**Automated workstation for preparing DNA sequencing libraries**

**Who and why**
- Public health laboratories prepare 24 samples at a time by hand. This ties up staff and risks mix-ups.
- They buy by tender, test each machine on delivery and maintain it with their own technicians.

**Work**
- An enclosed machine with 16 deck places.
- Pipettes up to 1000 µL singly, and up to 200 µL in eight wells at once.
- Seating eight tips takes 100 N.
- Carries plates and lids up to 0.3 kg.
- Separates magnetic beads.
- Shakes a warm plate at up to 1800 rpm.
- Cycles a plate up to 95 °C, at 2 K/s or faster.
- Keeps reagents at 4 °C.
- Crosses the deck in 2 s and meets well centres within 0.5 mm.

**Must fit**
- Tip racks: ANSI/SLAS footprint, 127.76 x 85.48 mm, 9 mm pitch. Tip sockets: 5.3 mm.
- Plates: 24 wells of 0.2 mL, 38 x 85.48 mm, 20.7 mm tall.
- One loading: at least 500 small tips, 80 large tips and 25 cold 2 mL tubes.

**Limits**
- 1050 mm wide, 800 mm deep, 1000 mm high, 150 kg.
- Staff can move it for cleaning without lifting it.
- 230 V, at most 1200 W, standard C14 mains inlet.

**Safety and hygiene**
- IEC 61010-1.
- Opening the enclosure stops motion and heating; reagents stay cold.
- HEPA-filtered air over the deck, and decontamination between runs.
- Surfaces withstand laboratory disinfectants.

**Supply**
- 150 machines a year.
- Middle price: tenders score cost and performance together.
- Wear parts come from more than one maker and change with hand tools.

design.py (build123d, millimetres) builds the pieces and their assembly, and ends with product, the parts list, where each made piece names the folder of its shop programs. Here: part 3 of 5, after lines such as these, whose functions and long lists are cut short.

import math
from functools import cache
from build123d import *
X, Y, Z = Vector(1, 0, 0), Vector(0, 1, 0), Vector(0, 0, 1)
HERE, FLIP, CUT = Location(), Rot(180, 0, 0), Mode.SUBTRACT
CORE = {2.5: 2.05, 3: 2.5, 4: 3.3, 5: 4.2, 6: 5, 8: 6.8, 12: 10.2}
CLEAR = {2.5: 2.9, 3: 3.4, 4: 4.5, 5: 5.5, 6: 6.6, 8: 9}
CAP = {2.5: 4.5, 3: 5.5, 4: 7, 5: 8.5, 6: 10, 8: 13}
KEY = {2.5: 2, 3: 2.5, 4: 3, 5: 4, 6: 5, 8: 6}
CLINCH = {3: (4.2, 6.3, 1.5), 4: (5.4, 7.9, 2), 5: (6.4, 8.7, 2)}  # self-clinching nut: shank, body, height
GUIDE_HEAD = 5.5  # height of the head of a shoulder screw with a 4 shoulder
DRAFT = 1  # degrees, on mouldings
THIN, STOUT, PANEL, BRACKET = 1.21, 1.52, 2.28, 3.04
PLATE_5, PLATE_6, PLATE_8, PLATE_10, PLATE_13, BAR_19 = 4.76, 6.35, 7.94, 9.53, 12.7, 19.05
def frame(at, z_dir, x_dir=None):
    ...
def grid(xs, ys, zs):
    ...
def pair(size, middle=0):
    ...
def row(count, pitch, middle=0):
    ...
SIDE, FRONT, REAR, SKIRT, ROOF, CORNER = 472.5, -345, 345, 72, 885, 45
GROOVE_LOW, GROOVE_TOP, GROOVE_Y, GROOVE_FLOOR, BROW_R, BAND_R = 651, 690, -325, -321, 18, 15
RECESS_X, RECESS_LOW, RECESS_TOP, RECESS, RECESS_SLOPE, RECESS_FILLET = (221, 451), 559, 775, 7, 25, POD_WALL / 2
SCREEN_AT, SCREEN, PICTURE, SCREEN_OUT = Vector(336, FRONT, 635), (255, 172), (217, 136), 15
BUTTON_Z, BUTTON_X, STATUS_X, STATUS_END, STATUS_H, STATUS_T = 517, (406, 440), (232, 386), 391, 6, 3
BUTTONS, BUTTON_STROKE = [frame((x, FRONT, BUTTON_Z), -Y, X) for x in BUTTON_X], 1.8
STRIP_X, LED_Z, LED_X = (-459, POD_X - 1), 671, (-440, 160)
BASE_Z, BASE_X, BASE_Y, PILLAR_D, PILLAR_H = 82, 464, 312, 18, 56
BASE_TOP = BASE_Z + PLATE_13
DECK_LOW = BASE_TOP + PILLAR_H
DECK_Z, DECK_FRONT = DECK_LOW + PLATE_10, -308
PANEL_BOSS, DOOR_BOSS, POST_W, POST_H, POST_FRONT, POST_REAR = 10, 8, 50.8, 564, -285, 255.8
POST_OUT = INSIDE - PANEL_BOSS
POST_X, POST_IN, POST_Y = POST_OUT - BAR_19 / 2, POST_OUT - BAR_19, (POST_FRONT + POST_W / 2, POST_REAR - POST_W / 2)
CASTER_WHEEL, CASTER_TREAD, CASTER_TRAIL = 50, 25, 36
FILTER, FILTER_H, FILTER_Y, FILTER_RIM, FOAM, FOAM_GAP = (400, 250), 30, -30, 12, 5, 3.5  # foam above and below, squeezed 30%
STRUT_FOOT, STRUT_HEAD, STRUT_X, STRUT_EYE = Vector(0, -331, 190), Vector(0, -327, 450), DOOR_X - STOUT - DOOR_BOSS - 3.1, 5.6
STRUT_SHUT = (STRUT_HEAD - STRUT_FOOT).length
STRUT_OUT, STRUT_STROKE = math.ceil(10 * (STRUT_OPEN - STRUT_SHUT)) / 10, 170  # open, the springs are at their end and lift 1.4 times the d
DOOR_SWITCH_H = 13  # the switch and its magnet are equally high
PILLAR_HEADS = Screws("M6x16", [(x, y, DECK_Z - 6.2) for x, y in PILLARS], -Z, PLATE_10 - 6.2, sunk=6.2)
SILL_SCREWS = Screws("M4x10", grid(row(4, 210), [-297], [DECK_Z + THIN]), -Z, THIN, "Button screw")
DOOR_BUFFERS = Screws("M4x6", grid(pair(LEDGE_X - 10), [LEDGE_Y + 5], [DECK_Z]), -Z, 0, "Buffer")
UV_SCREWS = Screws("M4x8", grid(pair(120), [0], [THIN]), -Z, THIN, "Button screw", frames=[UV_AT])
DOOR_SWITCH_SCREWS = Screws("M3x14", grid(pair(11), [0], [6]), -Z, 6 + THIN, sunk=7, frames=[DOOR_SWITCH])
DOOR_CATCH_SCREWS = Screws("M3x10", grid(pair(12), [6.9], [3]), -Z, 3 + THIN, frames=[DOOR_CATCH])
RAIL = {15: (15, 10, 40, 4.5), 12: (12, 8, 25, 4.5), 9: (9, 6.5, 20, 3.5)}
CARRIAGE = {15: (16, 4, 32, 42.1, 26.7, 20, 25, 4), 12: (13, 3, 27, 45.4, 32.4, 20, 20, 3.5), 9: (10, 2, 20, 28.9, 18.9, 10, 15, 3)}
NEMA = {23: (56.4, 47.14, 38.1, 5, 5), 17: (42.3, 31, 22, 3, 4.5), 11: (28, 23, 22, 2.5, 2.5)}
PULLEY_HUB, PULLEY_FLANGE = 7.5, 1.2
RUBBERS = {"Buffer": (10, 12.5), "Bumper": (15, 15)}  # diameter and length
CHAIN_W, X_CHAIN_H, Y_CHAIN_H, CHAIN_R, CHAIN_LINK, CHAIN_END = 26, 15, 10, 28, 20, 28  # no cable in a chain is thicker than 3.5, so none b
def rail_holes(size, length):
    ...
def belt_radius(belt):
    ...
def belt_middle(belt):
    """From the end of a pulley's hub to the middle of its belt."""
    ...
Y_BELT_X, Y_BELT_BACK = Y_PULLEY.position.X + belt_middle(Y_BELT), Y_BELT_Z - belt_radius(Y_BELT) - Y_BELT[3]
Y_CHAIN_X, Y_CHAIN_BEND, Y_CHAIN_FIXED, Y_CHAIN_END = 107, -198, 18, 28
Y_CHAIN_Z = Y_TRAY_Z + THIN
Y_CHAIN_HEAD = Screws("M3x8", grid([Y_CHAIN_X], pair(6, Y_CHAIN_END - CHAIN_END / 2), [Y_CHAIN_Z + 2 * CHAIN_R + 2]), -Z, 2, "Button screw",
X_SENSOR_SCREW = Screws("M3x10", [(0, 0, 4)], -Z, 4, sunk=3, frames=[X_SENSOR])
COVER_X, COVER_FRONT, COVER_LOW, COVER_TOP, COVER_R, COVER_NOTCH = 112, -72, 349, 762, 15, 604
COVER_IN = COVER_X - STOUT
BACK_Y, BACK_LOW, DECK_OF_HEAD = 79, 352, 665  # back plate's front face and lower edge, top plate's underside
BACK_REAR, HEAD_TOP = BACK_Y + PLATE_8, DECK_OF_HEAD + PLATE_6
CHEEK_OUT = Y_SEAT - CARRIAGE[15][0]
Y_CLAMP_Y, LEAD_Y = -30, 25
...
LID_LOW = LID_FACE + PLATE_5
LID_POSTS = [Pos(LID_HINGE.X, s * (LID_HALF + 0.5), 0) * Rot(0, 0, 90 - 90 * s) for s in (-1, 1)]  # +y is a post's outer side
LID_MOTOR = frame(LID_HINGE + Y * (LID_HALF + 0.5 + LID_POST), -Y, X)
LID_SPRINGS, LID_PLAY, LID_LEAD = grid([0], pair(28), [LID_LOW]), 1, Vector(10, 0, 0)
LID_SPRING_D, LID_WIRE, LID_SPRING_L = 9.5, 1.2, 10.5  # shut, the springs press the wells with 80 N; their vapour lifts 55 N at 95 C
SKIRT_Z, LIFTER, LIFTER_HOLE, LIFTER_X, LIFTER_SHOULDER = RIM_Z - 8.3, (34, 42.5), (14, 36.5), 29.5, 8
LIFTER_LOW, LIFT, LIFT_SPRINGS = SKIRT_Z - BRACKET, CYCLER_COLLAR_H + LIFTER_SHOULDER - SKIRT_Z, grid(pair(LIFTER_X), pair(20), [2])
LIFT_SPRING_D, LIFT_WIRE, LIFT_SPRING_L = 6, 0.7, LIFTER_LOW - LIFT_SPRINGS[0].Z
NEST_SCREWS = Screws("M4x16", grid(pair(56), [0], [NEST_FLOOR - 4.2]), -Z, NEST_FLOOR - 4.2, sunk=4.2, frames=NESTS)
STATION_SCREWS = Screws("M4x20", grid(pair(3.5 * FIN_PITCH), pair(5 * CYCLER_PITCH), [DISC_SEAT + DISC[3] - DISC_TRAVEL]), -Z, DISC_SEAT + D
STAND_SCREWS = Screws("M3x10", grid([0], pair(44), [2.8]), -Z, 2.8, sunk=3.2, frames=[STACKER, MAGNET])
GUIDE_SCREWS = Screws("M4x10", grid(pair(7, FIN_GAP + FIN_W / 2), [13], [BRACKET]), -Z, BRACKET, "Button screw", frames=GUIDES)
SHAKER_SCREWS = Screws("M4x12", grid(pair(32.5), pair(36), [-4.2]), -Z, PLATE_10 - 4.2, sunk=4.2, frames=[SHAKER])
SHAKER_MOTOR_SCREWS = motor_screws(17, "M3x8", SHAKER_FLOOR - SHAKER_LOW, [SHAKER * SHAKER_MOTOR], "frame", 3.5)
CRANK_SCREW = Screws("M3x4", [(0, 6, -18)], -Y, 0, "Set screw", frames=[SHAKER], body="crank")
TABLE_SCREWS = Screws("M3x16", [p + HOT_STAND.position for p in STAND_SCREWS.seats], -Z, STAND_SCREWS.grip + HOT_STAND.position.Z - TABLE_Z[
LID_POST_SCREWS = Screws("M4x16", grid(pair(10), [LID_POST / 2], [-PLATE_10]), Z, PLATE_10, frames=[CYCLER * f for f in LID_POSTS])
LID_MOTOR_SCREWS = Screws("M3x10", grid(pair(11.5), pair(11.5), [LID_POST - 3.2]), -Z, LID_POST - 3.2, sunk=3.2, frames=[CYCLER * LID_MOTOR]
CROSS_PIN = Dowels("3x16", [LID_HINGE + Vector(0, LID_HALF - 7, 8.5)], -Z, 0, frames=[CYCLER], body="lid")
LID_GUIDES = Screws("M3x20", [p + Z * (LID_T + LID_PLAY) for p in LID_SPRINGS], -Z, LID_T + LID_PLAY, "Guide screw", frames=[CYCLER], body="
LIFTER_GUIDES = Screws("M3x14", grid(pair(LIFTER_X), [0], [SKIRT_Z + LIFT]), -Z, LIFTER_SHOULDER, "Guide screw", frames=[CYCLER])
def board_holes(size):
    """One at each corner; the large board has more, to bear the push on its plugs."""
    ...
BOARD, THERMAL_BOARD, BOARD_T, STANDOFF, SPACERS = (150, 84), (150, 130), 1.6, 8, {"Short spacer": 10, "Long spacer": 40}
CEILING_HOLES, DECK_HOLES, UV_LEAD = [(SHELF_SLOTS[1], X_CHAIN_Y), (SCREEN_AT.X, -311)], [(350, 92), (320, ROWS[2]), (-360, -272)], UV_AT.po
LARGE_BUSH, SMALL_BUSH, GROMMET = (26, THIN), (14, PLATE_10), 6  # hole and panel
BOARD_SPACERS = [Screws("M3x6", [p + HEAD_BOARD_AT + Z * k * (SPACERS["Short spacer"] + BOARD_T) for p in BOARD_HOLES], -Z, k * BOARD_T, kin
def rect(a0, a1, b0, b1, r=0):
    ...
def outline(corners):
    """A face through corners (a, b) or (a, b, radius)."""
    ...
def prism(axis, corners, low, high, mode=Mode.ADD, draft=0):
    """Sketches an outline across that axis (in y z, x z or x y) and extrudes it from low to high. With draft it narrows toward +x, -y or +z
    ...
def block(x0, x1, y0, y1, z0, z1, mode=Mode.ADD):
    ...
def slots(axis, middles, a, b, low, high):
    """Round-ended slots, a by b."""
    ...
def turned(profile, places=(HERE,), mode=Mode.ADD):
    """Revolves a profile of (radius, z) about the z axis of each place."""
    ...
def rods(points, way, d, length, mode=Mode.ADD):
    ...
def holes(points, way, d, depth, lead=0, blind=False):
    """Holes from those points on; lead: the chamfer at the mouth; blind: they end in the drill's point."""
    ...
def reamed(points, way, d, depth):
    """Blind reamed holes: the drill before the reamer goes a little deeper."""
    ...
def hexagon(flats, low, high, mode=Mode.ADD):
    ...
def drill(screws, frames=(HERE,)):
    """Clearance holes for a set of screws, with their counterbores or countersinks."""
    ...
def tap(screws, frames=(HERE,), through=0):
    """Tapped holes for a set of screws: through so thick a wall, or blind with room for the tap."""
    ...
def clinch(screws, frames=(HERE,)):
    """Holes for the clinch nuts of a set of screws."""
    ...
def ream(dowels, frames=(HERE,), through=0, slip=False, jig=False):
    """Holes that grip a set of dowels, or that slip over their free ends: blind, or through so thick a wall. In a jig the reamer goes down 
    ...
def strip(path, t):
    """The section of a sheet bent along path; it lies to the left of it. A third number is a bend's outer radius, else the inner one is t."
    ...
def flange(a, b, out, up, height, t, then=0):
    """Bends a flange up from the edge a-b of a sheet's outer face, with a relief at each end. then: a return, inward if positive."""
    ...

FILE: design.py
@cache
def make_back_plate():
    with BuildPart() as plate:
        prism("y", [(-COVER_IN, BACK_LOW), (COVER_IN, BACK_LOW), (COVER_IN, COVER_NOTCH), (CHEEK_OUT + 1, COVER_NOTCH, 6), (CHEEK_OUT + 1, DECK_OF_HEAD), (-COVER_IN, DECK_OF_HEAD)], BACK_Y, BACK_REAR)
        for x in Z_X:
            prism("y", rect(x - RAIL[12][0] / 2 - 0.4, x + RAIL[12][0] / 2, BEARING_BAR_Z[1] + 1, DECK_OF_HEAD + 10, 5), BACK_Y, Z_SEAT, CUT)  # the rails' seats
        tap(Z_RAIL_SCREWS, Z_RAILS, BACK_REAR - Z_SEAT)
        ream(Z_STOPS, Z_RAILS, PLATE_8)
        ream(TOP_PINS, jig=True)
        for pins in (CHEEK_PINS, BEARING_BAR_PINS):
            ream(pins, through=PLATE_8, slip=True)
        tap(Z_SENSOR_SCREWS, Z_SENSORS, PLATE_8)
        for screws in (TOP_BACK_SCREWS, COVER_LEFT_SCREWS, COVER_RIGHT_SCREWS):
            tap(screws)
        drill(BACK_SCREWS)
        drill(BEARING_BAR_SCREWS)
    return plate.part


@cache
def make_top_plate():
    front = COVER_FRONT + STOUT
    with BuildPart() as plate:
        prism("z", [(-COVER_IN + 1, front, COVER_R), (CHEEK_OUT + 2, front, 2), (CHEEK_OUT + 2, BACK_REAR, 2), (-COVER_IN + 1, BACK_REAR, 2)], DECK_OF_HEAD, HEAD_TOP)
        slots("z", [(LEAD_GUARD.position.X, LEAD_Y)], *LEAD_SLOT, DECK_OF_HEAD, HEAD_TOP)  # cables to the tools and the sensors
        holes([f.position for f in Z_MOTORS], -Z, NEMA[17][2] + 0.1, PLATE_6, 0.4)  # NEMA 17
        drill(Z_MOTOR_SCREWS, Z_MOTORS)
        drill(TOP_BACK_SCREWS)
        drill(TOP_CHEEK_SCREWS)
        ream(TOP_PINS, through=PLATE_6, slip=True)
        tap(COVER_FRONT_SCREWS)
        tap(HEAD_CLAMP_SCREWS, HEAD_CLAMPS, PLATE_6)
        for screws in (Y_CLAMP_BLOCK_SCREWS, Y_CHAIN_BRACKET_SCREWS, BOARD_SPACERS[0]):
            tap(screws, through=PLATE_6)
    return plate.part


@cache
def make_bearing_bar():
    with BuildPart() as bar:
        prism("z", [(Z_X[0] - 12, Z_SCREW_Y - 11, 3), (Z_X[2] + 12, Z_SCREW_Y - 11, 3), (Z_X[2] + 12, BACK_Y), (Z_X[0] - 12, BACK_Y)], *BEARING_BAR_Z)
        seats = [(x, Z_SCREW_Y, BEARING_BAR_Z[1]) for x in Z_X]
        holes(seats, -Z, 15.99, 5, 0.4)  # 688 bearings
        holes(seats, -Z, 13, BEARING_BAR_Z[1] - BEARING_BAR_Z[0])
        tap(BEARING_BAR_SCREWS)
        ream(BEARING_BAR_PINS)
    return bar.part


@cache
def make_z_slide():
    with BuildPart() as slide:
        block(*pair(SLIDE_W / 2), SLIDE_FRONT, SLIDE_BACK, *pair(SLIDE_H / 2))
        holes([Z_NUT.position], -Z, Z_NUT_SIZE[1] + 0.2, Z_NUT_SIZE[2] + 0.5, 0.3)
        holes([Z_NUT.position], -Z, 8.6, SLIDE_H)
        drill(Z_BLOCK_SCREWS, [Z_BLOCK])
        tap(Z_NUT_SCREWS)
        tap(TOOL_SCREWS)
        ream(TOOL_PINS)
    return slide.part


@cache
def make_head_cover():
    with BuildPart() as cover:
        prism("z", strip([(-COVER_X, BACK_REAR), (-COVER_X, COVER_FRONT, COVER_R), (COVER_X, COVER_FRONT, COVER_R), (COVER_X, BACK_REAR)], STOUT), COVER_LOW, COVER_TOP)
        prism("y", rect(CHEEK_OUT - 2, COVER_X + 10, COVER_NOTCH, COVER_TOP + 10, 5), COVER_FRONT, BACK_REAR, CUT)  # the arm passes here
        for screws in (COVER_LEFT_SCREWS, COVER_RIGHT_SCREWS, COVER_FRONT_SCREWS):
            drill(screws)
    return cover.part


@cache
def make_y_clamp_block():
    with BuildPart() as arm:
        prism("y", [(59, HEAD_TOP), (CHEEK_OUT, HEAD_TOP), (CHEEK_OUT, Y_BELT_BACK - 7, 5), (Y_BELT_X + 13, Y_BELT_BACK - 7), (Y_BELT_X + 13, Y_BELT_BACK), (59, Y_BELT_BACK)], *pair(14, Y_CLAMP_Y))
        drill(Y_CLAMP_BLOCK_SCREWS)
        tap(Y_CLAMP_SCREWS, through=7)
    return arm.part


@cache
def make_y_chain_bracket():
    top = Y_CHAIN_Z + 2 * CHAIN_R - STOUT
    with BuildPart() as bracket:
        prism("y", strip([(58, HEAD_TOP), (CHEEK_OUT, HEAD_TOP), (CHEEK_OUT, top), (Y_CHAIN_X + CHAIN_W / 2, top)], STOUT), Y_CHAIN_END - CHAIN_END, Y_CHAIN_END)
        drill(Y_CHAIN_BRACKET_SCREWS)
        clinch(Y_CHAIN_HEAD)
    return bracket.part


@cache
def make_pipettor_plate():
    top = SLIDE_OVER_NOZZLE + 8
    with BuildPart() as plate:
        prism("x", [(-25, PLATE_FOOT, 3), (25, PLATE_FOOT, 3), (25, 54, 8), (40, 69, 8), (40, top - 35, 4), (TOOL_REAR, top - 35, 3), (TOOL_REAR, top, 1), (20, top, 8), (-25, MOUNT_Z + 16, 8)],
              TOOL_X, TOOL_X + PLATE_13)  # its foot is narrow, to go down between the racks
        prism("x", rect(RAM_BLOCK_Y - RAIL[9][0] / 2, RAM_BLOCK_Y + RAIL[9][0] / 2 + 0.4, *pair(P_RAIL_L / 2 + 4, P_RAIL.position.Z), 3.5), TOOL_X, RAM_SEAT, CUT)  # the rail lies against this seat's front side
        drill(TOOL_SCREWS, [ON_SLIDE])
        ream(TOOL_PINS, [ON_SLIDE], slip=True)
        drill(CYLINDER_SCREWS)
        ream(CYLINDER_PINS, through=PLATE_13, slip=True)
        drill(MOUNT_SCREWS)
        tap(P_RAIL_SCREWS, [P_RAIL])
        tap(P_SENSOR_SCREWS, [P_SENSOR])
    return plate.part


def motor_mount(left, right, screws, front=-MOUNT_HALF, corner=3):
    prism("z", [(left, front, corner), (right, front), (right, MOUNT_HALF), (left, MOUNT_HALF, 3)], MOUNT_Z, MOUNT_Z + MOUNT_T)
    holes([P_MOTOR.position], -Z, NEMA[11][2] + 0.1, MOUNT_T, 0.4)  # NEMA 11
    drill(P_MOTOR_SCREWS, [P_MOTOR])
    tap(screws)


@cache
def make_piston_motor_mount():
    with BuildPart() as mount:
        motor_mount(-TOOL_X, TOOL_X, MOUNT_SCREWS, MOUNT_NOSE, 1)
        holes([MOUNT_LEAD], Z, SLEEVE[1] + 0.1, MOUNT_T, 0.4)
        tap(TOOL_CLAMP_SCREWS, [MOUNT_CLAMP])
    return mount.part


@cache
def make_grip_motor_mount():
    with BuildPart() as mount:
        motor_mount(-21, GRIP_REACH, GRIP_MOUNT_SCREWS)
        ream(RACK_PINS, through=MOUNT_T)
    return mount.part


def channels(k, z):
    return grid([NOZZLE_X], CHANNELS[k], [z])


def cylinder_block(k):
    with BuildPart() as cylinders:
        block(*pair(TOOL_X), *pair(BLOCK_HALF[k]), BLOCK_LOW, BLOCK_TOP)
        holes(channels(k, BLOCK_TOP), -Z, PISTON_D[k] + 2 * GLAND[0], GLAND[1])
        holes(channels(k, BLOCK_TOP), -Z, PISTON_D[k] + (0.7, 0.3)[k], (28, 46.5)[k], blind=True)
        holes(channels(k, BLOCK_TOP), -Z, CORE[4], BLOCK_TOP - BLOCK_LOW)
        holes(channels(k, BLOCK_LOW), Z, 4, NOZZLE_THREAD + 1.5)  # M4 for the nozzle
        holes(channels(k, BLOCK_LOW), Z, NOZZLE_NECK + 1.6 * SEAL_CORD, 1.4 * SEAL_CORD)
        holes([p + Z * BLOCK_TOP for p in ROD_AT], -Z, 7.5, BLOCK_TOP - SPRING_SEAT)
        holes([p + Z * BLOCK_LOW for p in ROD_AT], Z, 4.03, SPRING_SEAT - BLOCK_LOW, 0.3)
        tap(CYLINDER_SCREWS)
        ream(CYLINDER_PINS)
        tap(SEAL_SCREWS[k])
    return cylinders.part


def seal_plate(k):
    """It holds the O-rings down and guides the pistons."""
    with BuildPart() as plate:
        prism("z", rect(*pair(TOOL_X - 0.5), *pair(BLOCK_HALF[k] + 2), 2), BLOCK_TOP, SEAL_TOP)
        holes(channels(k, SEAL_TOP), -Z, PISTON_D[k] + 0.1, SEAL_PLATE, 0.6)
        holes([p + Z * SEAL_TOP for p in ROD_AT], -Z, 7.5, SEAL_PLATE)
        drill(SEAL_SCREWS[k])
    return plate.part


def ram(k):
    with BuildPart() as bar:
        block(-TOOL_X, RAM_X, -BLOCK_HALF[k], 40, RAM_Z, RAM_Z + RAM_H)
        reamed(channels(k, RAM_Z), Z, PISTON_D[k] - 0.03, PISTON_GRIP)
        holes([P_NUT.position], -Z, P_NUT_SIZE[1] + 0.1, P_NUT_SIZE[2] + 0.5)
        holes([P_NUT.position], -Z, 5.6, RAM_H)
        drill(RAM_SCREWS, [P_BLOCK])
        tap(P_NUT_SCREWS)
    return bar.part


def ejector(k):
    with BuildPart() as plate:
        prism("z", rect(-TOOL_X, 7, *pair((39, 17)[k]), 3), BLOCK_LOW - BRACKET, BLOCK_LOW)
        holes(channels(k, BLOCK_LOW), -Z, NOZZLE_D + 0.3, BRACKET)
        tap(EJECTOR_RODS, through=BRACKET)
    return plate.part


@cache
def make_eight_block():
    return cylinder_block(0)


@cache
def make_single_block():
    return cylinder_block(1)


@cache
def make_eight_seal_plate():
    return seal_plate(0)


@cache
def make_single_seal_plate():
    return seal_plate(1)


@cache
def make_eight_ram():
    return ram(0)


@cache
def make_single_ram():
    return ram(1)


@cache
def make_eight_ejector():
    return ejector(0)


@cache
def make_single_ejector():
    return ejector(1)


@cache
def make_small_piston():
    return make_pin(PISTON_D[0], PISTON_L)


@cache
def make_large_piston():
    return make_pin(PISTON_D[1], PISTON_L)


@cache
def make_ejector_spring():
    return make_ring(SPRING_D - 2 * SPRING_WIRE, SPRING_D, BLOCK_LOW + ROD_L - SPRING_SEAT)


@cache
def make_nozzle():
    nose, body, top, groove, neck = NOSE_D / 2, NOZZLE_D / 2, BLOCK_LOW + NOZZLE_THREAD, NOSE_GROOVE / 2, NOZZLE_NECK / 2
    grooves = [p for z in NOSE_RINGS for p in ((nose, z - 0.75), (groove, z - 0.75), (groove, z + 0.75), (nose, z + 0.75))]
    with BuildPart() as nozzle:
        turned([(0, 0), (nose - 0.6, 0), (nose, 1.5), *grooves, (nose, NOSE_L), (body, NOSE_L),
                (body, BLOCK_LOW), (neck, BLOCK_LOW), (neck, BLOCK_LOW + 1.5), (2, BLOCK_LOW + 1.5), (2, top - 0.45), (neck, top), (0, top)])
        hexagon(NOZZLE_BORE, 0, NOZZLE_KEY_L, CUT)  # for the key that screws it in
        holes([(0, 0, NOZZLE_KEY_L)], Z, NOZZLE_BORE, top)
    return nozzle.part


@cache
def make_gripper_plate():
    top = SLIDES[0].position.Z + 8
    with BuildPart() as plate:
        prism("x", [(-GRIP_HALF, GRIP_LOW, 3), (60, GRIP_LOW, 3), (TOOL_REAR, GRIP_LOW + 16, 3), (TOOL_REAR, top, 1), (36, top, 4), (22, GRIP_TOP, 12), (-GRIP_HALF, GRIP_TOP, 6)],
              GRIP_FACE, GRIP_FACE + PLATE_6)  # its rear corner is cut back, to clear the tips behind the stacker
        drill(TOOL_SCREWS, SLIDES[:1])
        ream(TOOL_PINS, SLIDES[:1], PLATE_6, slip=True)
        drill(GRIP_MOUNT_SCREWS, [GRIP_MOUNT])
        tap(GRIP_RAIL_SCREWS, [GRIP_RAIL], PLATE_6)
        tap(JAW_STOPS, [GRIP_RAIL], PLATE_6)
        tap(GRIP_SENSOR_SCREW, [GRIP_SENSOR], PLATE_6)
        tap(TOOL_CLAMP_SCREWS, TOOL_CLAMPS[:1], PLATE_6)
    return plate.part

def finger(k):
    """A web on the carriage, a ledge for the rack and the finger itself; the two webs meet when the jaws are shut."""
    s, bend, toe = 2 * k - 1, 2 * PANEL, FINGER_LEFT + FOOT_W + FINGER_TOE
    faces = sorted((s * FINGER_Y, s * (FINGER_Y - PANEL)))
    with BuildPart() as jaw:
        prism("x", rect(*sorted((s * JAW_TRAVEL, s * (FINGER_Y - bend))), GRIP_LOW, RACK_Z - bend), WEB_X - PANEL, WEB_X)
        flange((WEB_X, s * 36.5, RACK_Z), (WEB_X, s * (FINGER_Y + 0.4), RACK_Z), Z, -X, WEB_X - FINGER_LEFT, PANEL)
        flange((WEB_X, s * FINGER_Y, GRIP_LOW - bend - 0.4), (WEB_X, s * FINGER_Y, RACK_Z), Y * s, -X, WEB_X - FINGER_LEFT, PANEL)
        prism("y", [(FINGER_LEFT, GRIP_LOW), (FINGER_LEFT, FOOT_LOW, 1.5), (toe, FOOT_LOW, PAD_D / 2), (toe, FINGER_LOW, 1.5), (WEB_X - bend, FINGER_LOW, 1.5), (WEB_X - bend, GRIP_LOW)], *faces)
        holes(grid([FINGER_LEFT + 4], faces[:1], (GRIP_LOW, GRIP_LOW + 8)), Y, 2.6, PANEL)
        drill(FINGER_SCREWS, JAW_BLOCKS[k:k + 1])
        drill(RACK_SCREWS, RACKS[k:k + 1])
    return jaw.part


@cache
def make_front_finger():
    return finger(0)


@cache
def make_rear_finger():
    return finger(1)


@cache
def make_rack():
    pitch, slope, start = math.pi * MODULE, math.tan(math.radians(20)), 9 - RACK_L
    with BuildPart() as rack:
        block(PINION_R - MODULE, RACK_BACK, start, start + RACK_L, 0, RACK_W)
        for y in (k * pitch for k in RACK_GAPS):
            mouth, root = pitch / 4 + 0.02 + MODULE * slope, pitch / 4 + 0.02 - 1.25 * MODULE * slope
            prism("z", [(PINION_R - MODULE, y - mouth), (PINION_R + 1.25 * MODULE, y - root), (PINION_R + 1.25 * MODULE, y + root), (PINION_R - MODULE, y + mouth)], 0, RACK_W, CUT)
        tap(RACK_SCREWS, through=RACK_W)
    return rack.part


@cache
def make_pinion():
    base, root, tip = PINION_R * math.cos(math.radians(20)), PINION_R - 1.25 * MODULE, PINION_R + MODULE

    def half_angle(r):
        pressure = math.acos(min(base / r, 1))
        return (math.pi * MODULE / 4 - 0.02) / PINION_R + math.tan(math.radians(20)) - math.radians(20) - math.tan(pressure) + pressure

    flank = [(r, half_angle(r)) for r in (root, base, PINION_R - 0.2, PINION_R + 0.3, tip)]
    tooth = [(r, -a) for r, a in flank] + flank[::-1]
    with BuildPart() as pinion:
        prism("z", [(r * math.cos(a + k * 2 * math.pi / PINION_TEETH), r * math.sin(a + k * 2 * math.pi / PINION_TEETH)) for k in range(PINION_TEETH) for r, a in tooth], *PINION_FACE)
        rods([(0, 0, PINION_FACE[1])], Z, PINION_HUB, PINION_H - PINION_FACE[1])
        holes([(0, 0, PINION_H)], -Z, 5, PINION_H, 0.3)
        holes([(0, 0, PINION_SCREW.seats[0].Z)], Y, 3, 6)  # M3 set screw on the shaft's flat
    return pinion.part


def round_table(margin, place=HERE):
    """The shaker table's outline, with a margin all round."""
    return rect(*pair(TABLE[0] + margin, place.position.X), *pair(TABLE[1] + margin, place.position.Y), 4 + margin)


@cache
def make_deck():
    notch, front, rear = POST_IN - 1, POST_FRONT + POST_W + 1, POST_REAR - POST_W - 1
    right = [(POST_OUT, DECK_FRONT, 3), (POST_OUT, POST_FRONT - 1, 2), (notch, POST_FRONT - 1, 1), (notch, front, 1), (POST_OUT, front, 2), (POST_OUT, rear, 2), (notch, rear, 1), (notch, POST_REAR - 1, 2)]
    with BuildPart() as deck:
        prism("z", right + [(-x, y, r) for x, y, r in right[::-1]], DECK_LOW, DECK_Z)
        for place in STATIONS:
            prism("z", rect(*pair(STATION_HOLE[0], place.position.X), *pair(STATION_HOLE[1], place.position.Y), 4), DECK_LOW, DECK_Z, CUT)
        prism("z", round_table(SHAKER_PLAY, SHAKER), DECK_LOW, DECK_Z, CUT)
        holes(DOWELS + DIAMOND_PINS, -Z, DOWEL - 0.03, PLATE_10, 0.3)
        holes([(x, y, DECK_Z) for x, y in DECK_HOLES], -Z, SMALL_BUSH[0], PLATE_10)
        for screws in (PILLAR_HEADS, STATION_SCREWS, SHAKER_SCREWS, LID_POST_SCREWS):
            drill(screws, screws.frames)
        for screws in (NEST_SCREWS, STAND_SCREWS, GUIDE_SCREWS, SILL_SCREWS, DOOR_BUFFERS, DOOR_SWITCH_SCREWS, DOOR_CATCH_SCREWS):
            tap(screws, screws.frames, PLATE_10)
    return deck.part


def nest_mouth():
    return rect(*pair(NEST_POCKET[0]), *pair(NEST_POCKET[1]), 3.3)


@cache
def make_tip_nest():
    x, y = NEST_POCKET
    with BuildPart() as nest:
        prism("z", rect(*pair(NEST[0] / 2), *pair(NEST[1] / 2), 6), 0, NEST_H)
        block(*pair(x), *pair(y), NEST_FLOOR, NEST_H, CUT)
        prism("z", nest_mouth(), NEST_H - NEST_LEAD, NEST_H, CUT, -45)
        holes(grid(pair(x - 2.2), pair(y - 2.2), [NEST_FLOOR]), Z, 7.2, NEST_H - NEST_FLOOR)  # reliefs: a corner of any radius goes in
        prism("z", rect(*pair(48), *pair(34), 8), 0, NEST_FLOOR, CUT)
        holes(NEST_PINS, Z, DOWEL + 0.03, NEST_FLOOR, 0.3)
        drill(NEST_SCREWS)
    return nest.part


def sink_profile(half, count, top):
    """The section of an extrusion with so many fins."""
    root, tips = SINK_TOP - SINK_BASE, SINK_TOP - SINK_BASE - SINK_FIN
    fins = [p for x in row(count, (2 * half - FIN_T) / (count - 1)) for p in ((x - FIN_T / 2, root, 0.5), (x - FIN_T / 2, tips, 0.5), (x + FIN_T / 2, tips, 0.5), (x + FIN_T / 2, root, 0.5))]
    return [(-half, top), *fins[1:-1], (half, top)]


@cache
def make_heat_sink():
    with BuildPart() as sink:
        prism("y", sink_profile(STATION[0], SINK_FINS, SINK_TOP), *pair(STATION[1]))
        tap(STATION_SCREWS, through=SINK_BASE)
        holes([SINK_LEAD + Z * SINK_TOP], -Z, SLEEVE[1] + 0.1, SINK_BASE)  # leads of the Peltier elements, the fuse and the thermistor
    return sink.part


@cache
def make_cycler_sink():
    with BuildPart() as sink:
        prism("x", sink_profile(STATION[1], CYCLER_FINS, SINK_TOP), *pair(CYCLER_SINK_L / 2))
        prism("z", rect(*pair(PEDESTAL[0]), *pair(PEDESTAL[1]), 3), SINK_TOP, PEDESTAL_TOP)
        tap(STATION_SCREWS, through=SINK_BASE)
        holes([CYCLER_LEAD + Z * PEDESTAL_TOP], -Z, SLEEVE[1] + 0.1, PEDESTAL_TOP - SINK_TOP + SINK_BASE + 1)
    return sink.part


@cache
def make_sink_gasket():
    """It keeps a sink's heat out of the deck."""
    with BuildPart() as gasket:
        prism("z", rect(*pair(STATION[0]), *pair(STATION[1]), 2), SINK_TOP, SINK_TOP + SINK_FOAM)
        prism("z", rect(*pair(STATION_HOLE[0]), *pair(STATION_HOLE[1]), 4), SINK_TOP, SINK_TOP + SINK_FOAM, CUT)
        drill(STATION_SCREWS)
    return gasket.part


@cache
def make_peltier_gasket():
    """It places the two elements, and is thinner than they are; the leads leave between them."""
    with BuildPart() as gasket:
        prism("z", rect(*pair(STATION_HOLE[0] - 0.2), *pair(STATION_HOLE[1] - 0.2), 4), 0, PELTIER_GASKET)
        for y in PELTIER_Y:
            block(*pair(PELTIER / 2 + 0.1), *pair(PELTIER / 2 + 0.1, y), 0, PELTIER_GASKET, CUT)
        block(PELTIER / 4, STATION_HOLE[0], -4, 4, 0, PELTIER_GASKET, CUT)
    return gasket.part


def wells(inset=0, top=WELL_TOP, mode=CUT):
    """Cones with a round tip, so far inside the metal's."""
    half, tip, r, mouth = math.radians(WELL_CONE / 2), WELL_TIP + inset, WELL_R - inset, WELL_D / 2 - inset
    foot = r * math.tan(math.pi / 4 - half / 2)
    turned([(0, tip), (foot, tip, r), (mouth, tip + (mouth - foot) / math.tan(half)), (mouth, top), (0, top)], [Pos(p) for p in WELLS], mode)


def thermal_block(low=SINK_TOP + PELTIER_T, shoulder=FLANGE_TOP, body=WELL_BODY, top=WELL_TOP, probes=SIDE_PROBES):
    prism("z", rect(*pair(BLOCK_FLANGE[0]), *pair(BLOCK_FLANGE[1]), 4), low, shoulder)
    prism("z", rect(*pair(body[0]), *pair(body[1]), 4), shoulder, top)
    for place, d, depth in zip(probes, (2.2, 4.2), (13, 9)):
        holes([place.position], Plane(place).z_dir, d, depth, blind=True)


@cache
def make_cycler_block():
    with BuildPart() as metal:
        thermal_block(CYCLER_LOW, CYCLER_FLANGE_TOP, CYCLER_BODY, CYCLER_TOP, CYCLER_PROBES)
        wells()
        holes(grid(pair(4.5), [y for y in row(7, 9) if y], [CYCLER_TOP]), -Z, 5.2, CYCLER_TOP - WELL_TIP, blind=True)  # they lighten it
    return metal.part


@cache
def make_plate_block():
    with BuildPart() as metal:
        thermal_block()
        wells()
    return metal.part


@cache
def make_tube_block():
    with BuildPart() as metal:
        thermal_block()
        holes(grid(pair(7), row(5, 14.5), [WELL_TOP]), -Z, 11, 15, 0.4, blind=True)  # 2 mL tubes
    return metal.part


def collar_rim(inset, low, high, mode=Mode.ADD):
    prism("z", rect(*pair(STATION[0] + 1.5 - inset), *pair(STATION[1] - inset), 4 - inset), low, high, mode)


def collar(body, shoulder, height):
    collar_rim(0, REBATE[1], height)
    collar_rim(REBATE[0], 0, REBATE[1])
    prism("z", rect(*pair(BLOCK_FLANGE[0] + 0.2), *pair(BLOCK_FLANGE[1] + 0.2), 4.2), 0, shoulder + COLLAR_GAP, CUT)
    prism("z", rect(*pair(body[0] + 0.3), *pair(body[1] + 0.3), 4.3), 0, height, CUT)
    holes([(s.X, s.Y, DISC_SEAT) for s in STATION_SCREWS.seats], Z, DISC[1] + 0.4, height)
    drill(STATION_SCREWS)


@cache
def make_collar():
    with BuildPart() as clamp:
        collar(WELL_BODY, FLANGE_TOP, COLLAR_H)
    return clamp.part


@cache
def make_cycler_collar():
    with BuildPart() as clamp:
        collar(CYCLER_BODY, CYCLER_FLANGE_TOP, CYCLER_COLLAR_H)
        holes(LIFT_SPRINGS, Z, LIFT_SPRING_D + 0.6, CYCLER_COLLAR_H)
        tap(LIFTER_GUIDES)
    return clamp.part


@cache
def make_collar_gasket():
    """It keeps what is spilt on the deck from creeping under a collar."""
    with BuildPart() as gasket:
        collar_rim(0, 0, COLLAR_FOAM)
        collar_rim(REBATE[0] - 0.1, 0, COLLAR_FOAM, CUT)
    return gasket.part


@cache
def make_plate_lifter():
    with BuildPart() as lifter:
        prism("z", rect(*pair(LIFTER[0]), *pair(LIFTER[1]), 4), LIFTER_LOW, SKIRT_Z)
        prism("z", rect(*pair(LIFTER_HOLE[0]), *pair(LIFTER_HOLE[1]), 4), LIFTER_LOW, SKIRT_Z, CUT)
        holes([(s.X, s.Y, SKIRT_Z) for s in LIFTER_GUIDES.seats], -Z, CLEAR[4], BRACKET)  # wide, so that it can tilt and not jam
    return lifter.part


@cache
def make_lifter_spring():
    return make_ring(LIFT_SPRING_D - 2 * LIFT_WIRE, LIFT_SPRING_D, LIFT_SPRING_L)


def collar_seal(body):
    with BuildPart() as seal:
        for margin, mode in ((3.8, Mode.ADD), (0.6, CUT)):
            prism("z", rect(*pair(body[0] + margin), *pair(body[1] + margin), 4 + margin), 0, COLLAR_SEAL, mode)
    return seal.part


@cache
def make_collar_seal():
    return collar_seal(WELL_BODY)


@cache
def make_cycler_seal():
    return collar_seal(CYCLER_BODY)


def stand():
    prism("z", rect(*pair(WELL_BODY[0]), *pair(STAND_HALF), 4), 0, STAND_FOOT)
    prism("z", rect(*pair(WELL_BODY[0]), *pair(WELL_BODY[1]), 4), STAND_FOOT, WELL_TOP)
    wells()
    drill(STAND_SCREWS)


@cache
def make_plate_stand():
    with BuildPart() as metal:
        stand()
    return metal.part


@cache
def make_shaker_stand():
    inside, (wall, depth) = 2 * SHAKER_PLAY + KERB_W, STAND_SKIRT
    with BuildPart() as metal:
        prism("z", round_table(inside + wall), -depth, STAND_ROOF)
        prism("z", round_table(inside), -depth, 0, CUT)
        stand()
    return metal.part


@cache
def make_shaker_kerb():
    with BuildPart() as kerb:
        prism("z", round_table(SHAKER_PLAY + KERB_W), 0, PLATE_5)
        prism("z", round_table(SHAKER_PLAY), 0, PLATE_5, CUT)
    return kerb.part


@cache
def make_magnet_stand():
    with BuildPart() as metal:
        stand()
        holes([p + Z * 8 for p in MAGNETS], -Z, 4.1, 8)
    return metal.part


@cache
def make_guide_fin():
    outer = FIN_GAP + FIN_W
    with BuildPart() as fin:
        prism("x", strip([(0, 12), (0, 0), (FIN_FOOT, 0)], BRACKET), FIN_GAP, outer)
        prism("y", [(FIN_GAP, 12), (outer, 12), (outer, FIN_H + 9, 5), (FIN_GAP + 9, FIN_H - 11, 30), (FIN_GAP, 27, 8)], 0, BRACKET)
        holes(grid([outer - 6], [0], (24, FIN_H - 5)), Y, 3.2, BRACKET)
        drill(GUIDE_SCREWS)
    return fin.part


@cache
def make_shaker_base():
    with BuildPart() as base:
        prism("z", rect(*pair(SHAKER_HALF[0]), *pair(SHAKER_HALF[1]), 3), SHAKER_LOW, -PLATE_10)
        block(*pair(SHAKER_WALL), *pair(SHAKER_HALF[1]), SHAKER_FLOOR, -PLATE_10, CUT)
        holes([SHAKER_MOTOR.position], Z, NEMA[17][2] + 0.1, SHAKER_FLOOR - SHAKER_LOW, 0.4)
        seats = [f.position + Z * SHAKER_FLOOR for f in IDLE_CRANKS]
        holes(seats, -Z, 15.99, 5, 0.4)  # 625 bearings
        holes(seats, -Z, 12, SHAKER_FLOOR - SHAKER_LOW)
        drill(SHAKER_MOTOR_SCREWS, [SHAKER_MOTOR])
        tap(SHAKER_SCREWS)
    return base.part


@cache
def make_shaker_table():
    with BuildPart() as table:
        prism("z", round_table(0, CRANK_PINS[0]), *TABLE_Z)
        holes([HEATER_LEAD], Z, SLEEVE[1] + 0.1, TABLE_Z[1] - TABLE_Z[0])
        seats = [f.position + Z * TABLE_Z[0] for f in CRANK_PINS]
        holes(seats, Z, 15.99, 5, 0.4)  # 625 bearings
        holes(seats, Z, 12, TABLE_Z[1] - TABLE_Z[0])
        tap(TABLE_SCREWS, through=TABLE_Z[1] - TABLE_Z[0])
    return table.part


def crank_pin():
    rods([(ORBIT, 0, TABLE_Z[0] - 0.5)], Z, CRANK_SHOULDER, 0.5)
    turned([(0, 0), (JOURNAL / 2, 0), (JOURNAL / 2, JOURNAL_L - 0.3), (JOURNAL / 2 - 0.3, JOURNAL_L), (0, JOURNAL_L)], [Pos(ORBIT, 0, TABLE_Z[0])])


@cache
def make_drive_crank():
    with BuildPart() as crank:
        rods([(0, 0, WEIGHT_Z[0])], Z, WEIGHT_D, WEIGHT_Z[1] - WEIGHT_Z[0])
        block(WEIGHT_FLAT, WEIGHT_D, *pair(WEIGHT_D), *WEIGHT_Z, CUT)  # what is left balances the table
        rods([(0, 0, CRANK_LOW)], Z, CRANK_HUB, WEIGHT_Z[0] - CRANK_LOW)
        crank_pin()
        reamed([(0, 0, CRANK_LOW)], Z, 5, 8.6)
        holes([(0, 0, CRANK_SCREW.seats[0].Z)], Y, 3, 7)  # M3 set screw on the shaft's flat
    return crank.part


@cache
def make_idle_crank():
    low, journal, shoulder, web = SHAKER_FLOOR - JOURNAL_L, JOURNAL / 2, CRANK_SHOULDER / 2, CRANK_WEB / 2
    with BuildPart() as crank:
        turned([(0, low), (journal - 0.3, low), (journal, low + 0.3), (journal, SHAKER_FLOOR), (shoulder, SHAKER_FLOOR), (shoulder, SHAKER_FLOOR + 0.5), (web, SHAKER_FLOOR + 0.5),
                (web, TABLE_Z[0] - 0.5), (0, TABLE_Z[0] - 0.5)])
        crank_pin()
    return crank.part


@cache
def make_lid_post():
    with BuildPart() as post:
        prism("y", [(-17, 0), (17, 0), (17, LID_HINGE.Z + 17, 3), (-17, LID_HINGE.Z + 17, 3)], 0, LID_POST)
        holes([(0, 0, LID_HINGE.Z)], Y, 8.03, LID_POST, 0.3)
        drill(LID_MOTOR_SCREWS, [LID_POSTS[1].inverse() * LID_MOTOR])
        tap(LID_POST_SCREWS)
    return post.part


@cache
def make_lid():
    top = LID_LOW + LID_T
    with BuildPart() as lid:
        prism("z", rect(LID_LEFT, LID_HINGE.X + 8, *pair(LID_HALF), 4), LID_LOW - 1, top)
        prism("z", rect(*pair(19), *pair(42), 5), LID_LOW - 1, LID_LOW + 3, CUT)
        holes([p + Z * 3 for p in LID_SPRINGS], Z, LID_SPRING_D + 1, LID_SPRING_L - 3)
        holes(LID_SPRINGS, Z, 4.5, LID_T)  # wide, so that the plate can tilt and lie flat
        holes([LID_LEAD + Z * top], -Z, 4.5, LID_T)
        reamed([LID_HINGE + Y * LID_HALF], -Y, 8, 15)
        reamed([LID_HINGE - Y * LID_HALF], Y, 7.97, 12)
        holes([(LID_HINGE.X, CROSS_PIN.seats[0].Y, top)], -Z, CROSS_PIN.d - 0.03, LID_T + 1)
    return lid.part


@cache
def make_lid_plate():
    with BuildPart() as plate:
        prism("z", rect(*pair(16), *pair(39), 3), LID_FACE, LID_LOW)
        tap(LID_GUIDES, through=PLATE_5)
    return plate.part


@cache
def make_lid_spring():
    return make_ring(LID_SPRING_D - 2 * LID_WIRE, LID_SPRING_D, LID_SPRING_L)


@cache
def make_waste_bin():
    """For used tips, in a bag; liquid goes to the trough."""
    (x0, x1), (y0, y1), height = BIN_X, BIN_Y, BIN_TOP - DECK_Z
    with BuildPart() as waste:
        block(x0, x1, y0, y1, DECK_Z, DECK_Z + THIN)
        for a, b, out in (((x0, y0), (x1, y0), -Y), ((x0, y1), (x1, y1), Y), ((x0, y0), (x0, y1), -X), ((x1, y0), (x1, y1), X)):
            flange((*a, DECK_Z), (*b, DECK_Z), out, Z, height, THIN)
        prism("x", rect(*BIN_NOTCH, BIN_TOP + 20, 12), x0, x0 + THIN, CUT)  # to lift it by
        prism("y", rect(*pair(BIN_TAB[0] / 2, (x0 + x1) / 2), BIN_TOP - 10, BIN_TOP + BIN_TAB[1], 3), y0, y0 + THIN)
    return waste.part


def trough_body(inset=0):
    (x0, x1), (y0, y1) = TROUGH_X, TROUGH_Y
    with BuildPart(mode=Mode.PRIVATE) as body:
        prism("z", rect(x0 + inset, x1 - inset, y0 + inset, y1 - inset, 4 - inset), DECK_Z + inset, TROUGH_TOP, draft=-DRAFT)
        fillet(body.faces().sort_by(Axis.Z)[0].edges(), 3 - inset)
    return body.part


@cache
def make_waste_trough():
    outer, inner = trough_body(), trough_body(2)
    with BuildPart() as trough:
        add(outer)
        add(inner, mode=CUT)
    return trough.part


@cache
def make_board(size=BOARD):
    """The bare board; drive and power boards share one outline."""
    with BuildPart() as board:
        prism("z", rect(*pair(size[0] / 2), *pair(size[1] / 2), 2), 0, BOARD_T)
        holes(board_holes(size), Z, 3.2, BOARD_T)
    return board.part


@cache
def make_thermal_board():
    return make_board(THERMAL_BOARD)


# Bought parts
@cache
def make_caster_stem():
    with BuildPart() as stem:
        turned([(0, BASE_Z - 10), (25, BASE_Z - 10), (27, BASE_Z - 8), (27, BASE_Z), (6, BASE_Z), (6, BASE_TOP - 1.2), (5.5, BASE_TOP - 0.7), (0, BASE_TOP - 0.7)])
    return stem.part


@cache
def make_caster_body():
    axle, top = CASTER_WHEEL / 2, BASE_Z - 10
    with BuildPart() as body:
        turned([(0, top), (27, top), (28, top - 8), (28, 42), (30, 42), (30, 22), (28, 19), (22, 19), (22, top - 11), (0, top - 11)])
        prism("z", rect(-31, -25, *pair(6), 1.5), 23, top - 9)  # rib
        prism("y", rect(-19, 8, 42, top - 11, 2), -32, 32, CUT)  # windows for the thumb wheel
        prism("y", [(10, top), (CASTER_TRAIL + 8, top - 3, 8), (CASTER_TRAIL + 14, axle, 10), (CASTER_TRAIL + 10, axle - 15, 8), (CASTER_TRAIL - 12, axle - 15, 8), (22, 24), (22, top - 11), (10, top - 11)], -21, 21)
        rods([(CASTER_TRAIL, -CASTER_TREAD / 2 - 1.5, axle)], Y, CASTER_WHEEL + 6, CASTER_TREAD + 3, CUT)
        block(CASTER_TRAIL, CASTER_TRAIL + 30, *pair(CASTER_TREAD / 2 + 1.5), 0, axle + 33, CUT)
        for s in (-1, 1):
            prism("y", rect(CASTER_TRAIL - 12, CASTER_TRAIL + 11, axle - 15, axle + 8, 5), *sorted((21 * s, 24 * s)))
        rods([(CASTER_TRAIL, -21, axle)], Y, 8, 42)
    return body.part


@cache
def make_caster_wheel():
    r, w = CASTER_WHEEL / 2, CASTER_TREAD / 2
    with BuildPart() as wheel:
        turned([(4.05, -w), (15, -w), (15, 2 - w), (19, 2 - w), (19, -w), (r, -w, 3), (r, w, 3), (19, w), (19, w - 2), (15, w - 2), (15, w), (4.05, w)], [frame((CASTER_TRAIL, 0, r), Y)])
    return wheel.part


@cache
def make_caster_foot():
    with BuildPart() as foot:
        rods([(0, 0, 45)], Z, 36, 11)
        with PolarLocations(19, 8):
            rods([(0, 0, 45)], Z, 8, 11, CUT)
        turned([(0, 15), (20, 15), (21, 19), (21, 30), (6, 34), (6, BASE_Z - 21), (0, BASE_Z - 21)])
        rods([(CASTER_TRAIL, -20, CASTER_WHEEL / 2)], Y, CASTER_WHEEL + 6, 40, CUT)
    return foot.part


@cache
def make_weld_boss(length):
    with BuildPart() as boss:
        turned([(2.5, 0), (6, 0), (6, length - 0.4), (5.6, length), (2.5, length)])
    return boss.part


@cache
def make_strut_tube():
    reach = STRUT_SHUT - 28
    with BuildPart() as tube:
        rods([(-STRUT_EYE / 2, 0, 0)], X, 12, STRUT_EYE)
        block(*pair(STRUT_EYE / 2), -4, 4, 0, 16)
        turned([(0, 16), (6.5, 16), (7.5, 17), (7.5, reach - 1), (6.5, reach), (3.05, reach), (3.05, reach - 14), (6.3, reach - 14), (6.3, 20), (0, 20)])
        holes([(-STRUT_EYE / 2, 0, 0)], X, 6.1, STRUT_EYE)
    return tube.part


@cache
def make_strut_rod():
    piston = STRUT_SHUT - 42 - STRUT_OUT
    with BuildPart() as rod:
        turned([(0, piston - 8), (6.25, piston - 8), (6.25, piston), (3, piston), (3, STRUT_SHUT - 14), (0, STRUT_SHUT - 14)])
        block(*pair(STRUT_EYE / 2), -4, 4, STRUT_SHUT - 16, STRUT_SHUT)
        rods([(-STRUT_EYE / 2, 0, STRUT_SHUT)], X, 12, STRUT_EYE)
        holes([(-STRUT_EYE / 2, 0, STRUT_SHUT)], X, 6.1, STRUT_EYE)
    return rod.part


@cache
def make_screen_case():
    with BuildPart() as case:
        prism("y", rect(*pair(SCREEN[0] / 2), *pair(SCREEN[1] / 2), 11), 0.7 - SCREEN_OUT, 0)
        fillet(case.faces().sort_by(Axis.Y)[0].edges(), 2.5)
        prism("y", rect(*pair(114), *pair(75), 12), 0, RECESS)
        holes(grid(pair(37.5), [RECESS], pair(37.5)), -Y, 4, 9)  # VESA 75
    return case.part


@cache
def make_screen_glass():
    with BuildPart() as glass:
        block(*pair(PICTURE[0] / 2), -SCREEN_OUT, 0.7 - SCREEN_OUT, *pair(PICTURE[1] / 2))
    return glass.part


@cache
def make_status_bar():
    with BuildPart() as bar:
        prism("y", rect(*STATUS_X, *pair(STATUS_H / 2, BUTTON_Z), STATUS_H / 2), FRONT, FRONT + STATUS_T)
    return bar.part


@cache
def make_led_tape():
    with BuildPart() as tape:
        block(*LED_X, GROOVE_FLOOR - 0.5, GROOVE_FLOOR, *pair(4, LED_Z))
        with Locations(*grid(row(24, 25, sum(LED_X) / 2), [GROOVE_FLOOR - 1], [LED_Z])):
            Box(5, 1, 5)
    return tape.part


@cache
def make_button_body():  # 19 mm panel push button
    with BuildPart() as body:
        turned([(0, -30), (8.5, -30), (8.5, -16), (9.5, -16), (9.5, 0), (11, 0), (11, 1.2), (10.2, 2), (7.35, 2), (7.35, -0.5 - BUTTON_STROKE), (0, -0.5 - BUTTON_STROKE)])
        with Locations(*grid(pair(4.75), [0], [-33.5])):
            Box(0.5, 2.8, 7)
    return body.part


@cache
def make_button_cap():
    with BuildPart() as cap:
        turned([(0, -0.5), (7.3, -0.5), (7.3, 2.3, 0.4), (0, 2.3)])
    return cap.part


@cache
def make_panel_nut(d, flats):
    with BuildPart() as nut:
        hexagon(flats, -3, 0)
        holes([(0, 0, 0)], -Z, d, 3)
    return nut.part


@cache
def make_insert():
    with BuildPart() as insert:
        turned([(2, 0), (2.5, 0), (2.5, -8), (2, -8)])
    return insert.part


@cache
def make_door_switch():
    with BuildPart() as switch:
        prism("z", rect(-18, 18, -6.5, 6.5, 2), 0, DOOR_SWITCH_H)
        drill(DOOR_SWITCH_SCREWS)
    return switch.part


@cache
def make_door_magnet():
    with BuildPart() as magnet:
        prism("z", rect(-18, 18, -6.5, 6.5, 2), 0, DOOR_SWITCH_H)
    return magnet.part


@cache
def make_door_catch():
    with BuildPart() as catch:
        prism("z", rect(-16, 16, 0.8, 13, 3), 0, 3)
        block(-7.5, 7.5, 0.8, 13, 0, 13)
        block(-5.5, 5.5, 0, 0.8, 2, 11)  # poles
        slots("z", [(s.X, s.Y) for s in DOOR_CATCH_SCREWS.seats], 3.5, 6, 0, 3)  # it is set against the shut door
    return catch.part


@cache
def make_filter_gasket():
    with BuildPart() as gasket:
        block(*pair(FILTER[0] / 2 - 1), *pair(FILTER[1] / 2 - 1), *pair(FOAM / 2))
        block(*pair(FILTER[0] / 2 - FILTER_RIM + 1), *pair(FILTER[1] / 2 - FILTER_RIM + 1), *pair(FOAM / 2), CUT)
    return gasket.part


@cache
def make_foam_strip(length, section):
    with BuildPart() as foam:
        Box(length, *section)
    return foam.part


@cache
def make_cable_clip():
    with BuildPart() as clip:
        prism("y", [(-14, 0), (14, 0), (14, 1.5), (-11, 1.5), (-11, 7.7, 1), (10, 7.7), (11, 5), (12.5, 5), (12.5, 9.2, 1), (-12.5, 9.2, 2), (-12.5, 1.5), (-14, 1.5)], *pair(6))
    return clip.part


@cache
def make_hepa_filter():
    with BuildPart() as panel:
        block(*pair(FILTER[0] / 2), *pair(FILTER[1] / 2), 0, FILTER_H)
        block(*pair(FILTER[0] / 2 - FILTER_RIM), *pair(FILTER[1] / 2 - FILTER_RIM), FILTER_H - 10, FILTER_H, CUT)
    return panel.part


@cache
def make_fan(side, pitch, hub):
    with BuildPart() as fan:
        prism("z", rect(*pair(side / 2), *pair(side / 2), 4), 0, 25)
        holes([(0, 0, 0)], Z, side - 4, 25)
        holes(grid(pair(pitch / 2), pair(pitch / 2), [0]), Z, 4.3, 25)
        with PolarLocations(0, 2, 45, 180):
            block(*pair(side / 2), -2, 2, 0, 3)
        rods([(0, 0, 0)], Z, hub, 23)
        with PolarLocations(0, 7):
            with Locations(Location(((hub + side - 8) / 4, 0, 13), (50, 0, 0))):
                Box((side - 4 - hub) / 2, 20, 1.2)
    return fan.part


@cache
def make_uv_batten():
    with BuildPart() as batten:
        block(*pair(155), *pair(11), -12, 0)
        for x in pair(147):
            prism("x", [(-10, -12), (-10, -32, 9), (10, -32, 9), (10, -12)], x - 8, x + 8)
        holes([(s.X, 0, 0) for s in UV_SCREWS.seats], -Z, 4, 9)
        holes([(-144, 0, -22)], X, 16.2, 288)
    return batten.part


@cache
def make_uv_tube():  # T5, G5 caps, 288 long
    with BuildPart() as tube:
        rods([(-144, 0, -22)], X, 16, 288)
    return tube.part


def rail_section(size, play):
    w, h = RAIL[size][0] / 2 + play, RAIL[size][1]
    half = [(w, -play), (w, h * 0.45), (w - 0.08 * size, h * 0.58), (w - 0.08 * size, h * 0.68), (w, h * 0.8), (w, h + play)]
    return half + [(-y, z) for y, z in half[::-1]]


@cache
def make_rail(size, length):
    with BuildPart() as rail:
        prism("x", rail_section(size, 0), *pair(length / 2))
        with Locations(*grid(rail_holes(size, length), [0], [RAIL[size][1]])):
            CounterBoreHole(1.75, 3, RAIL[size][3])
    return rail.part

@cache
def make_carriage(size):
    top, low, width, length, steel, along, across, deep = CARRIAGE[size]
    with BuildPart() as carriage:
        block(*pair(steel / 2), *pair(width / 2), low, top)
        block(*pair(length / 2), *pair(width / 2 - 0.4), low, top - 0.5)  # end caps with wipers
        prism("x", rail_section(size, 0.1), *pair(length / 2), CUT)
        holes(grid(pair(along / 2), pair(across / 2), [top]), -Z, 3, deep)
    return carriage.part


@cache
def make_motor(size, length, cap, shaft):
    """A motor's case behind z = 0, with a cap for its encoder and brake, and a keyed socket at -y."""
    side, pitch, pilot, screw, deep = NEMA[size]
    corners = grid(pair(pitch / 2), pair(pitch / 2), [0])
    with BuildPart() as motor:
        block(*pair(side / 2), *pair(side / 2), -length, 0)
        chamfer(motor.edges().filter_by(Axis.Z), side / 14)
        rods([(0, 0, 0)], Z, pilot, 2)
        if cap:
            rods([(0, 0, -length)], -Z, side - 4, cap)
        block(*pair(side / 5), -side / 2 - 3, -side / 2, 2 - length, 8 - length)
        holes([(0, 0, 2)], -Z, shaft + 0.1, length - 3.6)
        if size == 23:
            holes(corners, -Z, 5.1, deep)
            with Locations(*[(c.X * 1.1, c.Y * 1.1, -5 - (length + cap) / 2) for c in corners]):
                Box(14, 14, length + cap, mode=CUT)  # room for the screw heads
        else:
            holes(corners, -Z, screw, deep)
    return motor.part


@cache
def make_shaft(d, length, inside, flat=0, pin_at=0):
    with BuildPart() as shaft:
        turned([(0, -inside), (d / 2, -inside), (d / 2, length - 0.5), (d / 2 - 0.5, length), (0, length)])
        if flat:
            block(*pair(d), d / 2 - 0.5, d, length - flat, length, CUT)
        if pin_at:
            holes([(0, -d / 2, pin_at)], Y, CROSS_PIN.d, d)
    return shaft.part


def toothed_wheel(belt, low):
    pitch, width, teeth, _, land, height = belt
    r, face = belt_radius(belt) - land, width + 1.3
    rods([(0, 0, low + PULLEY_FLANGE)], Z, 2 * r, face)
    with PolarLocations(r, teeth, 90):
        with Locations((0, 0, low + PULLEY_FLANGE + face / 2)):
            Box(2 * height + 0.2, 0.62 * pitch, face, mode=CUT)
    rods([(0, 0, low), (0, 0, low + PULLEY_FLANGE + face)], Z, 2 * r + 4, PULLEY_FLANGE)


@cache
def make_pulley(belt, bore, screw):
    with BuildPart() as pulley:
        toothed_wheel(belt, PULLEY_HUB)
        rods([(0, 0, 0)], Z, bore + 8, PULLEY_HUB)
        holes([(0, 0, 0)], Z, bore, 40)
        holes([(0, 0, PULLEY_HUB / 2)], Y, screw, bore + 4)
    return pulley.part


@cache
def make_idler_wheel(belt):
    with BuildPart() as wheel:
        toothed_wheel(belt, PULLEY_HUB + 0.5)
        holes([(0, 0, 0)], Z, 8.1, 40)
    return wheel.part


@cache
def make_idler_sleeve(belt, length):
    low, high = PULLEY_HUB + 0.4, 2 * belt_middle(belt) - PULLEY_HUB + 0.6
    with BuildPart() as sleeve:
        turned([(2.6, 0), (6, 0), (6, low), (4, low), (4, high), (4.8, high), (4.8, length), (2.6, length)])
    return sleeve.part


@cache
def make_belt(belt, centres):
    """A toothed belt round two like pulleys, at the origin and at x = -centres. Its ends meet in the clamp; it is drawn closed"""
    pitch, width, _, back, land, height = belt
    r = belt_radius(belt)

    def point(s, h):
        lap, s = divmod(s, centres + math.pi * r)
        angle = max(s - centres, 0) / r
        x, y = centres / 2 - min(s, centres) - (r + h) * math.sin(angle), (r + h) * math.cos(angle)
        return (x * (1 - 2 * lap) - centres / 2, y * (1 - 2 * lap), -width / 2)

    tooth = [(-0.28, -land), (-0.17, -land - height), (0.17, -land - height), (0.28, -land)]
    inside = [point(((k + u) * pitch) % (2 * centres + 2 * math.pi * r), h) for k in range(round(2 * (centres + math.pi * r) / pitch)) for u, h in tooth]
    with BuildPart() as band:
        outer = outline(rect(-centres - r - back, r + back, *pair(r + back), r + back)).outer_wire().moved(Pos(0, 0, -width / 2))
        extrude(Face(outer, [Wire.make_polygon(inside)]), amount=width, dir=(0, 0, 1))
    return band.part


@cache
def make_drag_chain(high, lower, upper):
    """A cable chain with its bend about x = 0; the lower run is fixed at x = lower, the upper one at x = upper."""
    r = CHAIN_R

    def band(inset, near, far, mode):
        outer, inner, top = r + high / 2 - inset, r - high / 2 + inset, 2 * r + high
        prism("y", [(lower, inset), (lower, high - inset), (-inner, high - inset, inner), (-inner, top - high + inset, inner), (upper, top - high + inset),
                    (upper, top - inset), (-outer, top - inset, outer), (-outer, inset, outer)], near, far, mode)

    with BuildPart() as chain:
        band(0, *pair(CHAIN_W / 2), Mode.ADD)
        band(2, *pair(CHAIN_W / 2 - 2.5), CUT)
        for end, z in ((lower, 0), (upper, 2 * r)):
            block(end - CHAIN_END, end, *pair(CHAIN_W / 2 - 2.5), z + 2, z + high, CUT)  # the end links are open
            holes(grid(pair(6, end - CHAIN_END / 2), [0], [z]), Z, CLEAR[3], 2)
            with Locations(*grid([k * CHAIN_LINK for k in range(int((end - CHAIN_END) / CHAIN_LINK) + 1)], pair(CHAIN_W / 2), [z + high / 2])):
                Box(1, 1.6, high, mode=CUT)  # joints between the links
        with Locations(*[Pos(0, y, r + high / 2) * Rot(0, a, 0) * Pos(0, 0, -r) for a in row(3, 45, 90) for y in pair(CHAIN_W / 2)]):
            Box(1, 1.6, high + 2, mode=CUT)
    return chain.part


@cache
def make_home_sensor():
    with BuildPart() as sensor:
        block(-4, 20, -4, 4, 0, 7)
        drill(X_SENSOR_SCREW)
        holes([(15, 0, 7)], -Z, 4, 0.4)
    return sensor.part


@cache
def make_fastener(kind, size, shoulder=0):
    """z = 0 is the seat, and the shank points to -z."""
    d, length = (float(n) for n in size[1:].split("x"))
    r, head = d / 2, CAP[d] / 2
    tip = [(0, -length), (r - 0.12 * d, -length), (r, 0.12 * d - length)]
    with BuildPart() as screw:
        if kind == "Screw":
            turned([*tip, (r, 0), (head, 0), (head, 0.9 * d), (head - 0.08 * d, d), (0, d)])
            hexagon(KEY[d], 0.45 * d, d, CUT)
        elif kind == "Button screw":
            turned([*tip, (r, 0), (0.95 * d, 0), (0.95 * d, 0.1 * d), (0.75 * d, 0.36 * d), (0.42 * d, 0.55 * d), (0, 0.55 * d)])
            hexagon(KEY[d] - 0.5 - (d > 4) * 0.5, 0.15 * d, d, CUT)
        elif kind == "Flat screw":
            turned([*tip, (r, -0.62 * d), (1.12 * d, 0), (0, 0)])
            hexagon(KEY[d] - 0.5, -0.44 * d, 0, CUT)
        elif kind == "Set screw":
            turned([*tip, (r, 0), (0, 0)])
            hexagon(d / 2, -0.4 * length, 0, CUT)
        elif kind == "Pivot screw":  # ISO 7379 pattern, shoulder 6
            turned([*tip, (r, 6.9 - length), (2.985, 6.9 - length), (2.985, 0), (5, 0), (5, 4.5), (0, 4.5)])
            hexagon(3, 2, 4.5, CUT)
        elif kind == "Guide screw":  # shoulder 4
            turned([*tip, (r, -shoulder), (1.98, -shoulder), (1.98, 0), (3.5, 0), (3.5, GUIDE_HEAD), (0, GUIDE_HEAD)])
            hexagon(2, GUIDE_HEAD - 2.5, GUIDE_HEAD, CUT)
        elif kind in RUBBERS:
            across, long = RUBBERS[kind]
            turned([*tip, (r, 0), (across / 2, 0), (across / 2, long, 0.5), (0, long)])
        else:
            turned([*tip, (r, 0), (0, 0)])
            hexagon(5.5, 0, SPACERS[kind])
            holes([(0, 0, SPACERS[kind])], -Z, d, 6)
    return screw.part


@cache
def make_clinch_nut(d):
    shank, body, height = CLINCH[d]
    with BuildPart() as nut:
        turned([(d / 2, -0.9), (shank / 2, -0.9), (shank / 2, 0), (body / 2, 0), (body / 2, height), (d / 2, height)])
    return nut.part


@cache
def make_ring(bore, outside, height):
    """A bearing's ring, a standoff, a spacer, a sleeve, or a spring at its fitted length."""
    with BuildPart() as ring:
        turned(rect(bore / 2, outside / 2, 0, height))
    return ring.part


@cache
def make_pin(d, length):
    with BuildPart() as pin:
        turned([(0, 0), (d / 2 - 0.4, 0), (d / 2, 0.4), (d / 2, length - 0.4), (d / 2 - 0.4, length), (0, length)])
    return pin.part


@cache
def make_disc_spring():
    bore, outside, t, height = DISC
    with BuildPart() as disc:
        turned([(outside / 2, 0), (outside / 2, t), (bore / 2, height), (bore / 2, height - t)])
    return disc.part
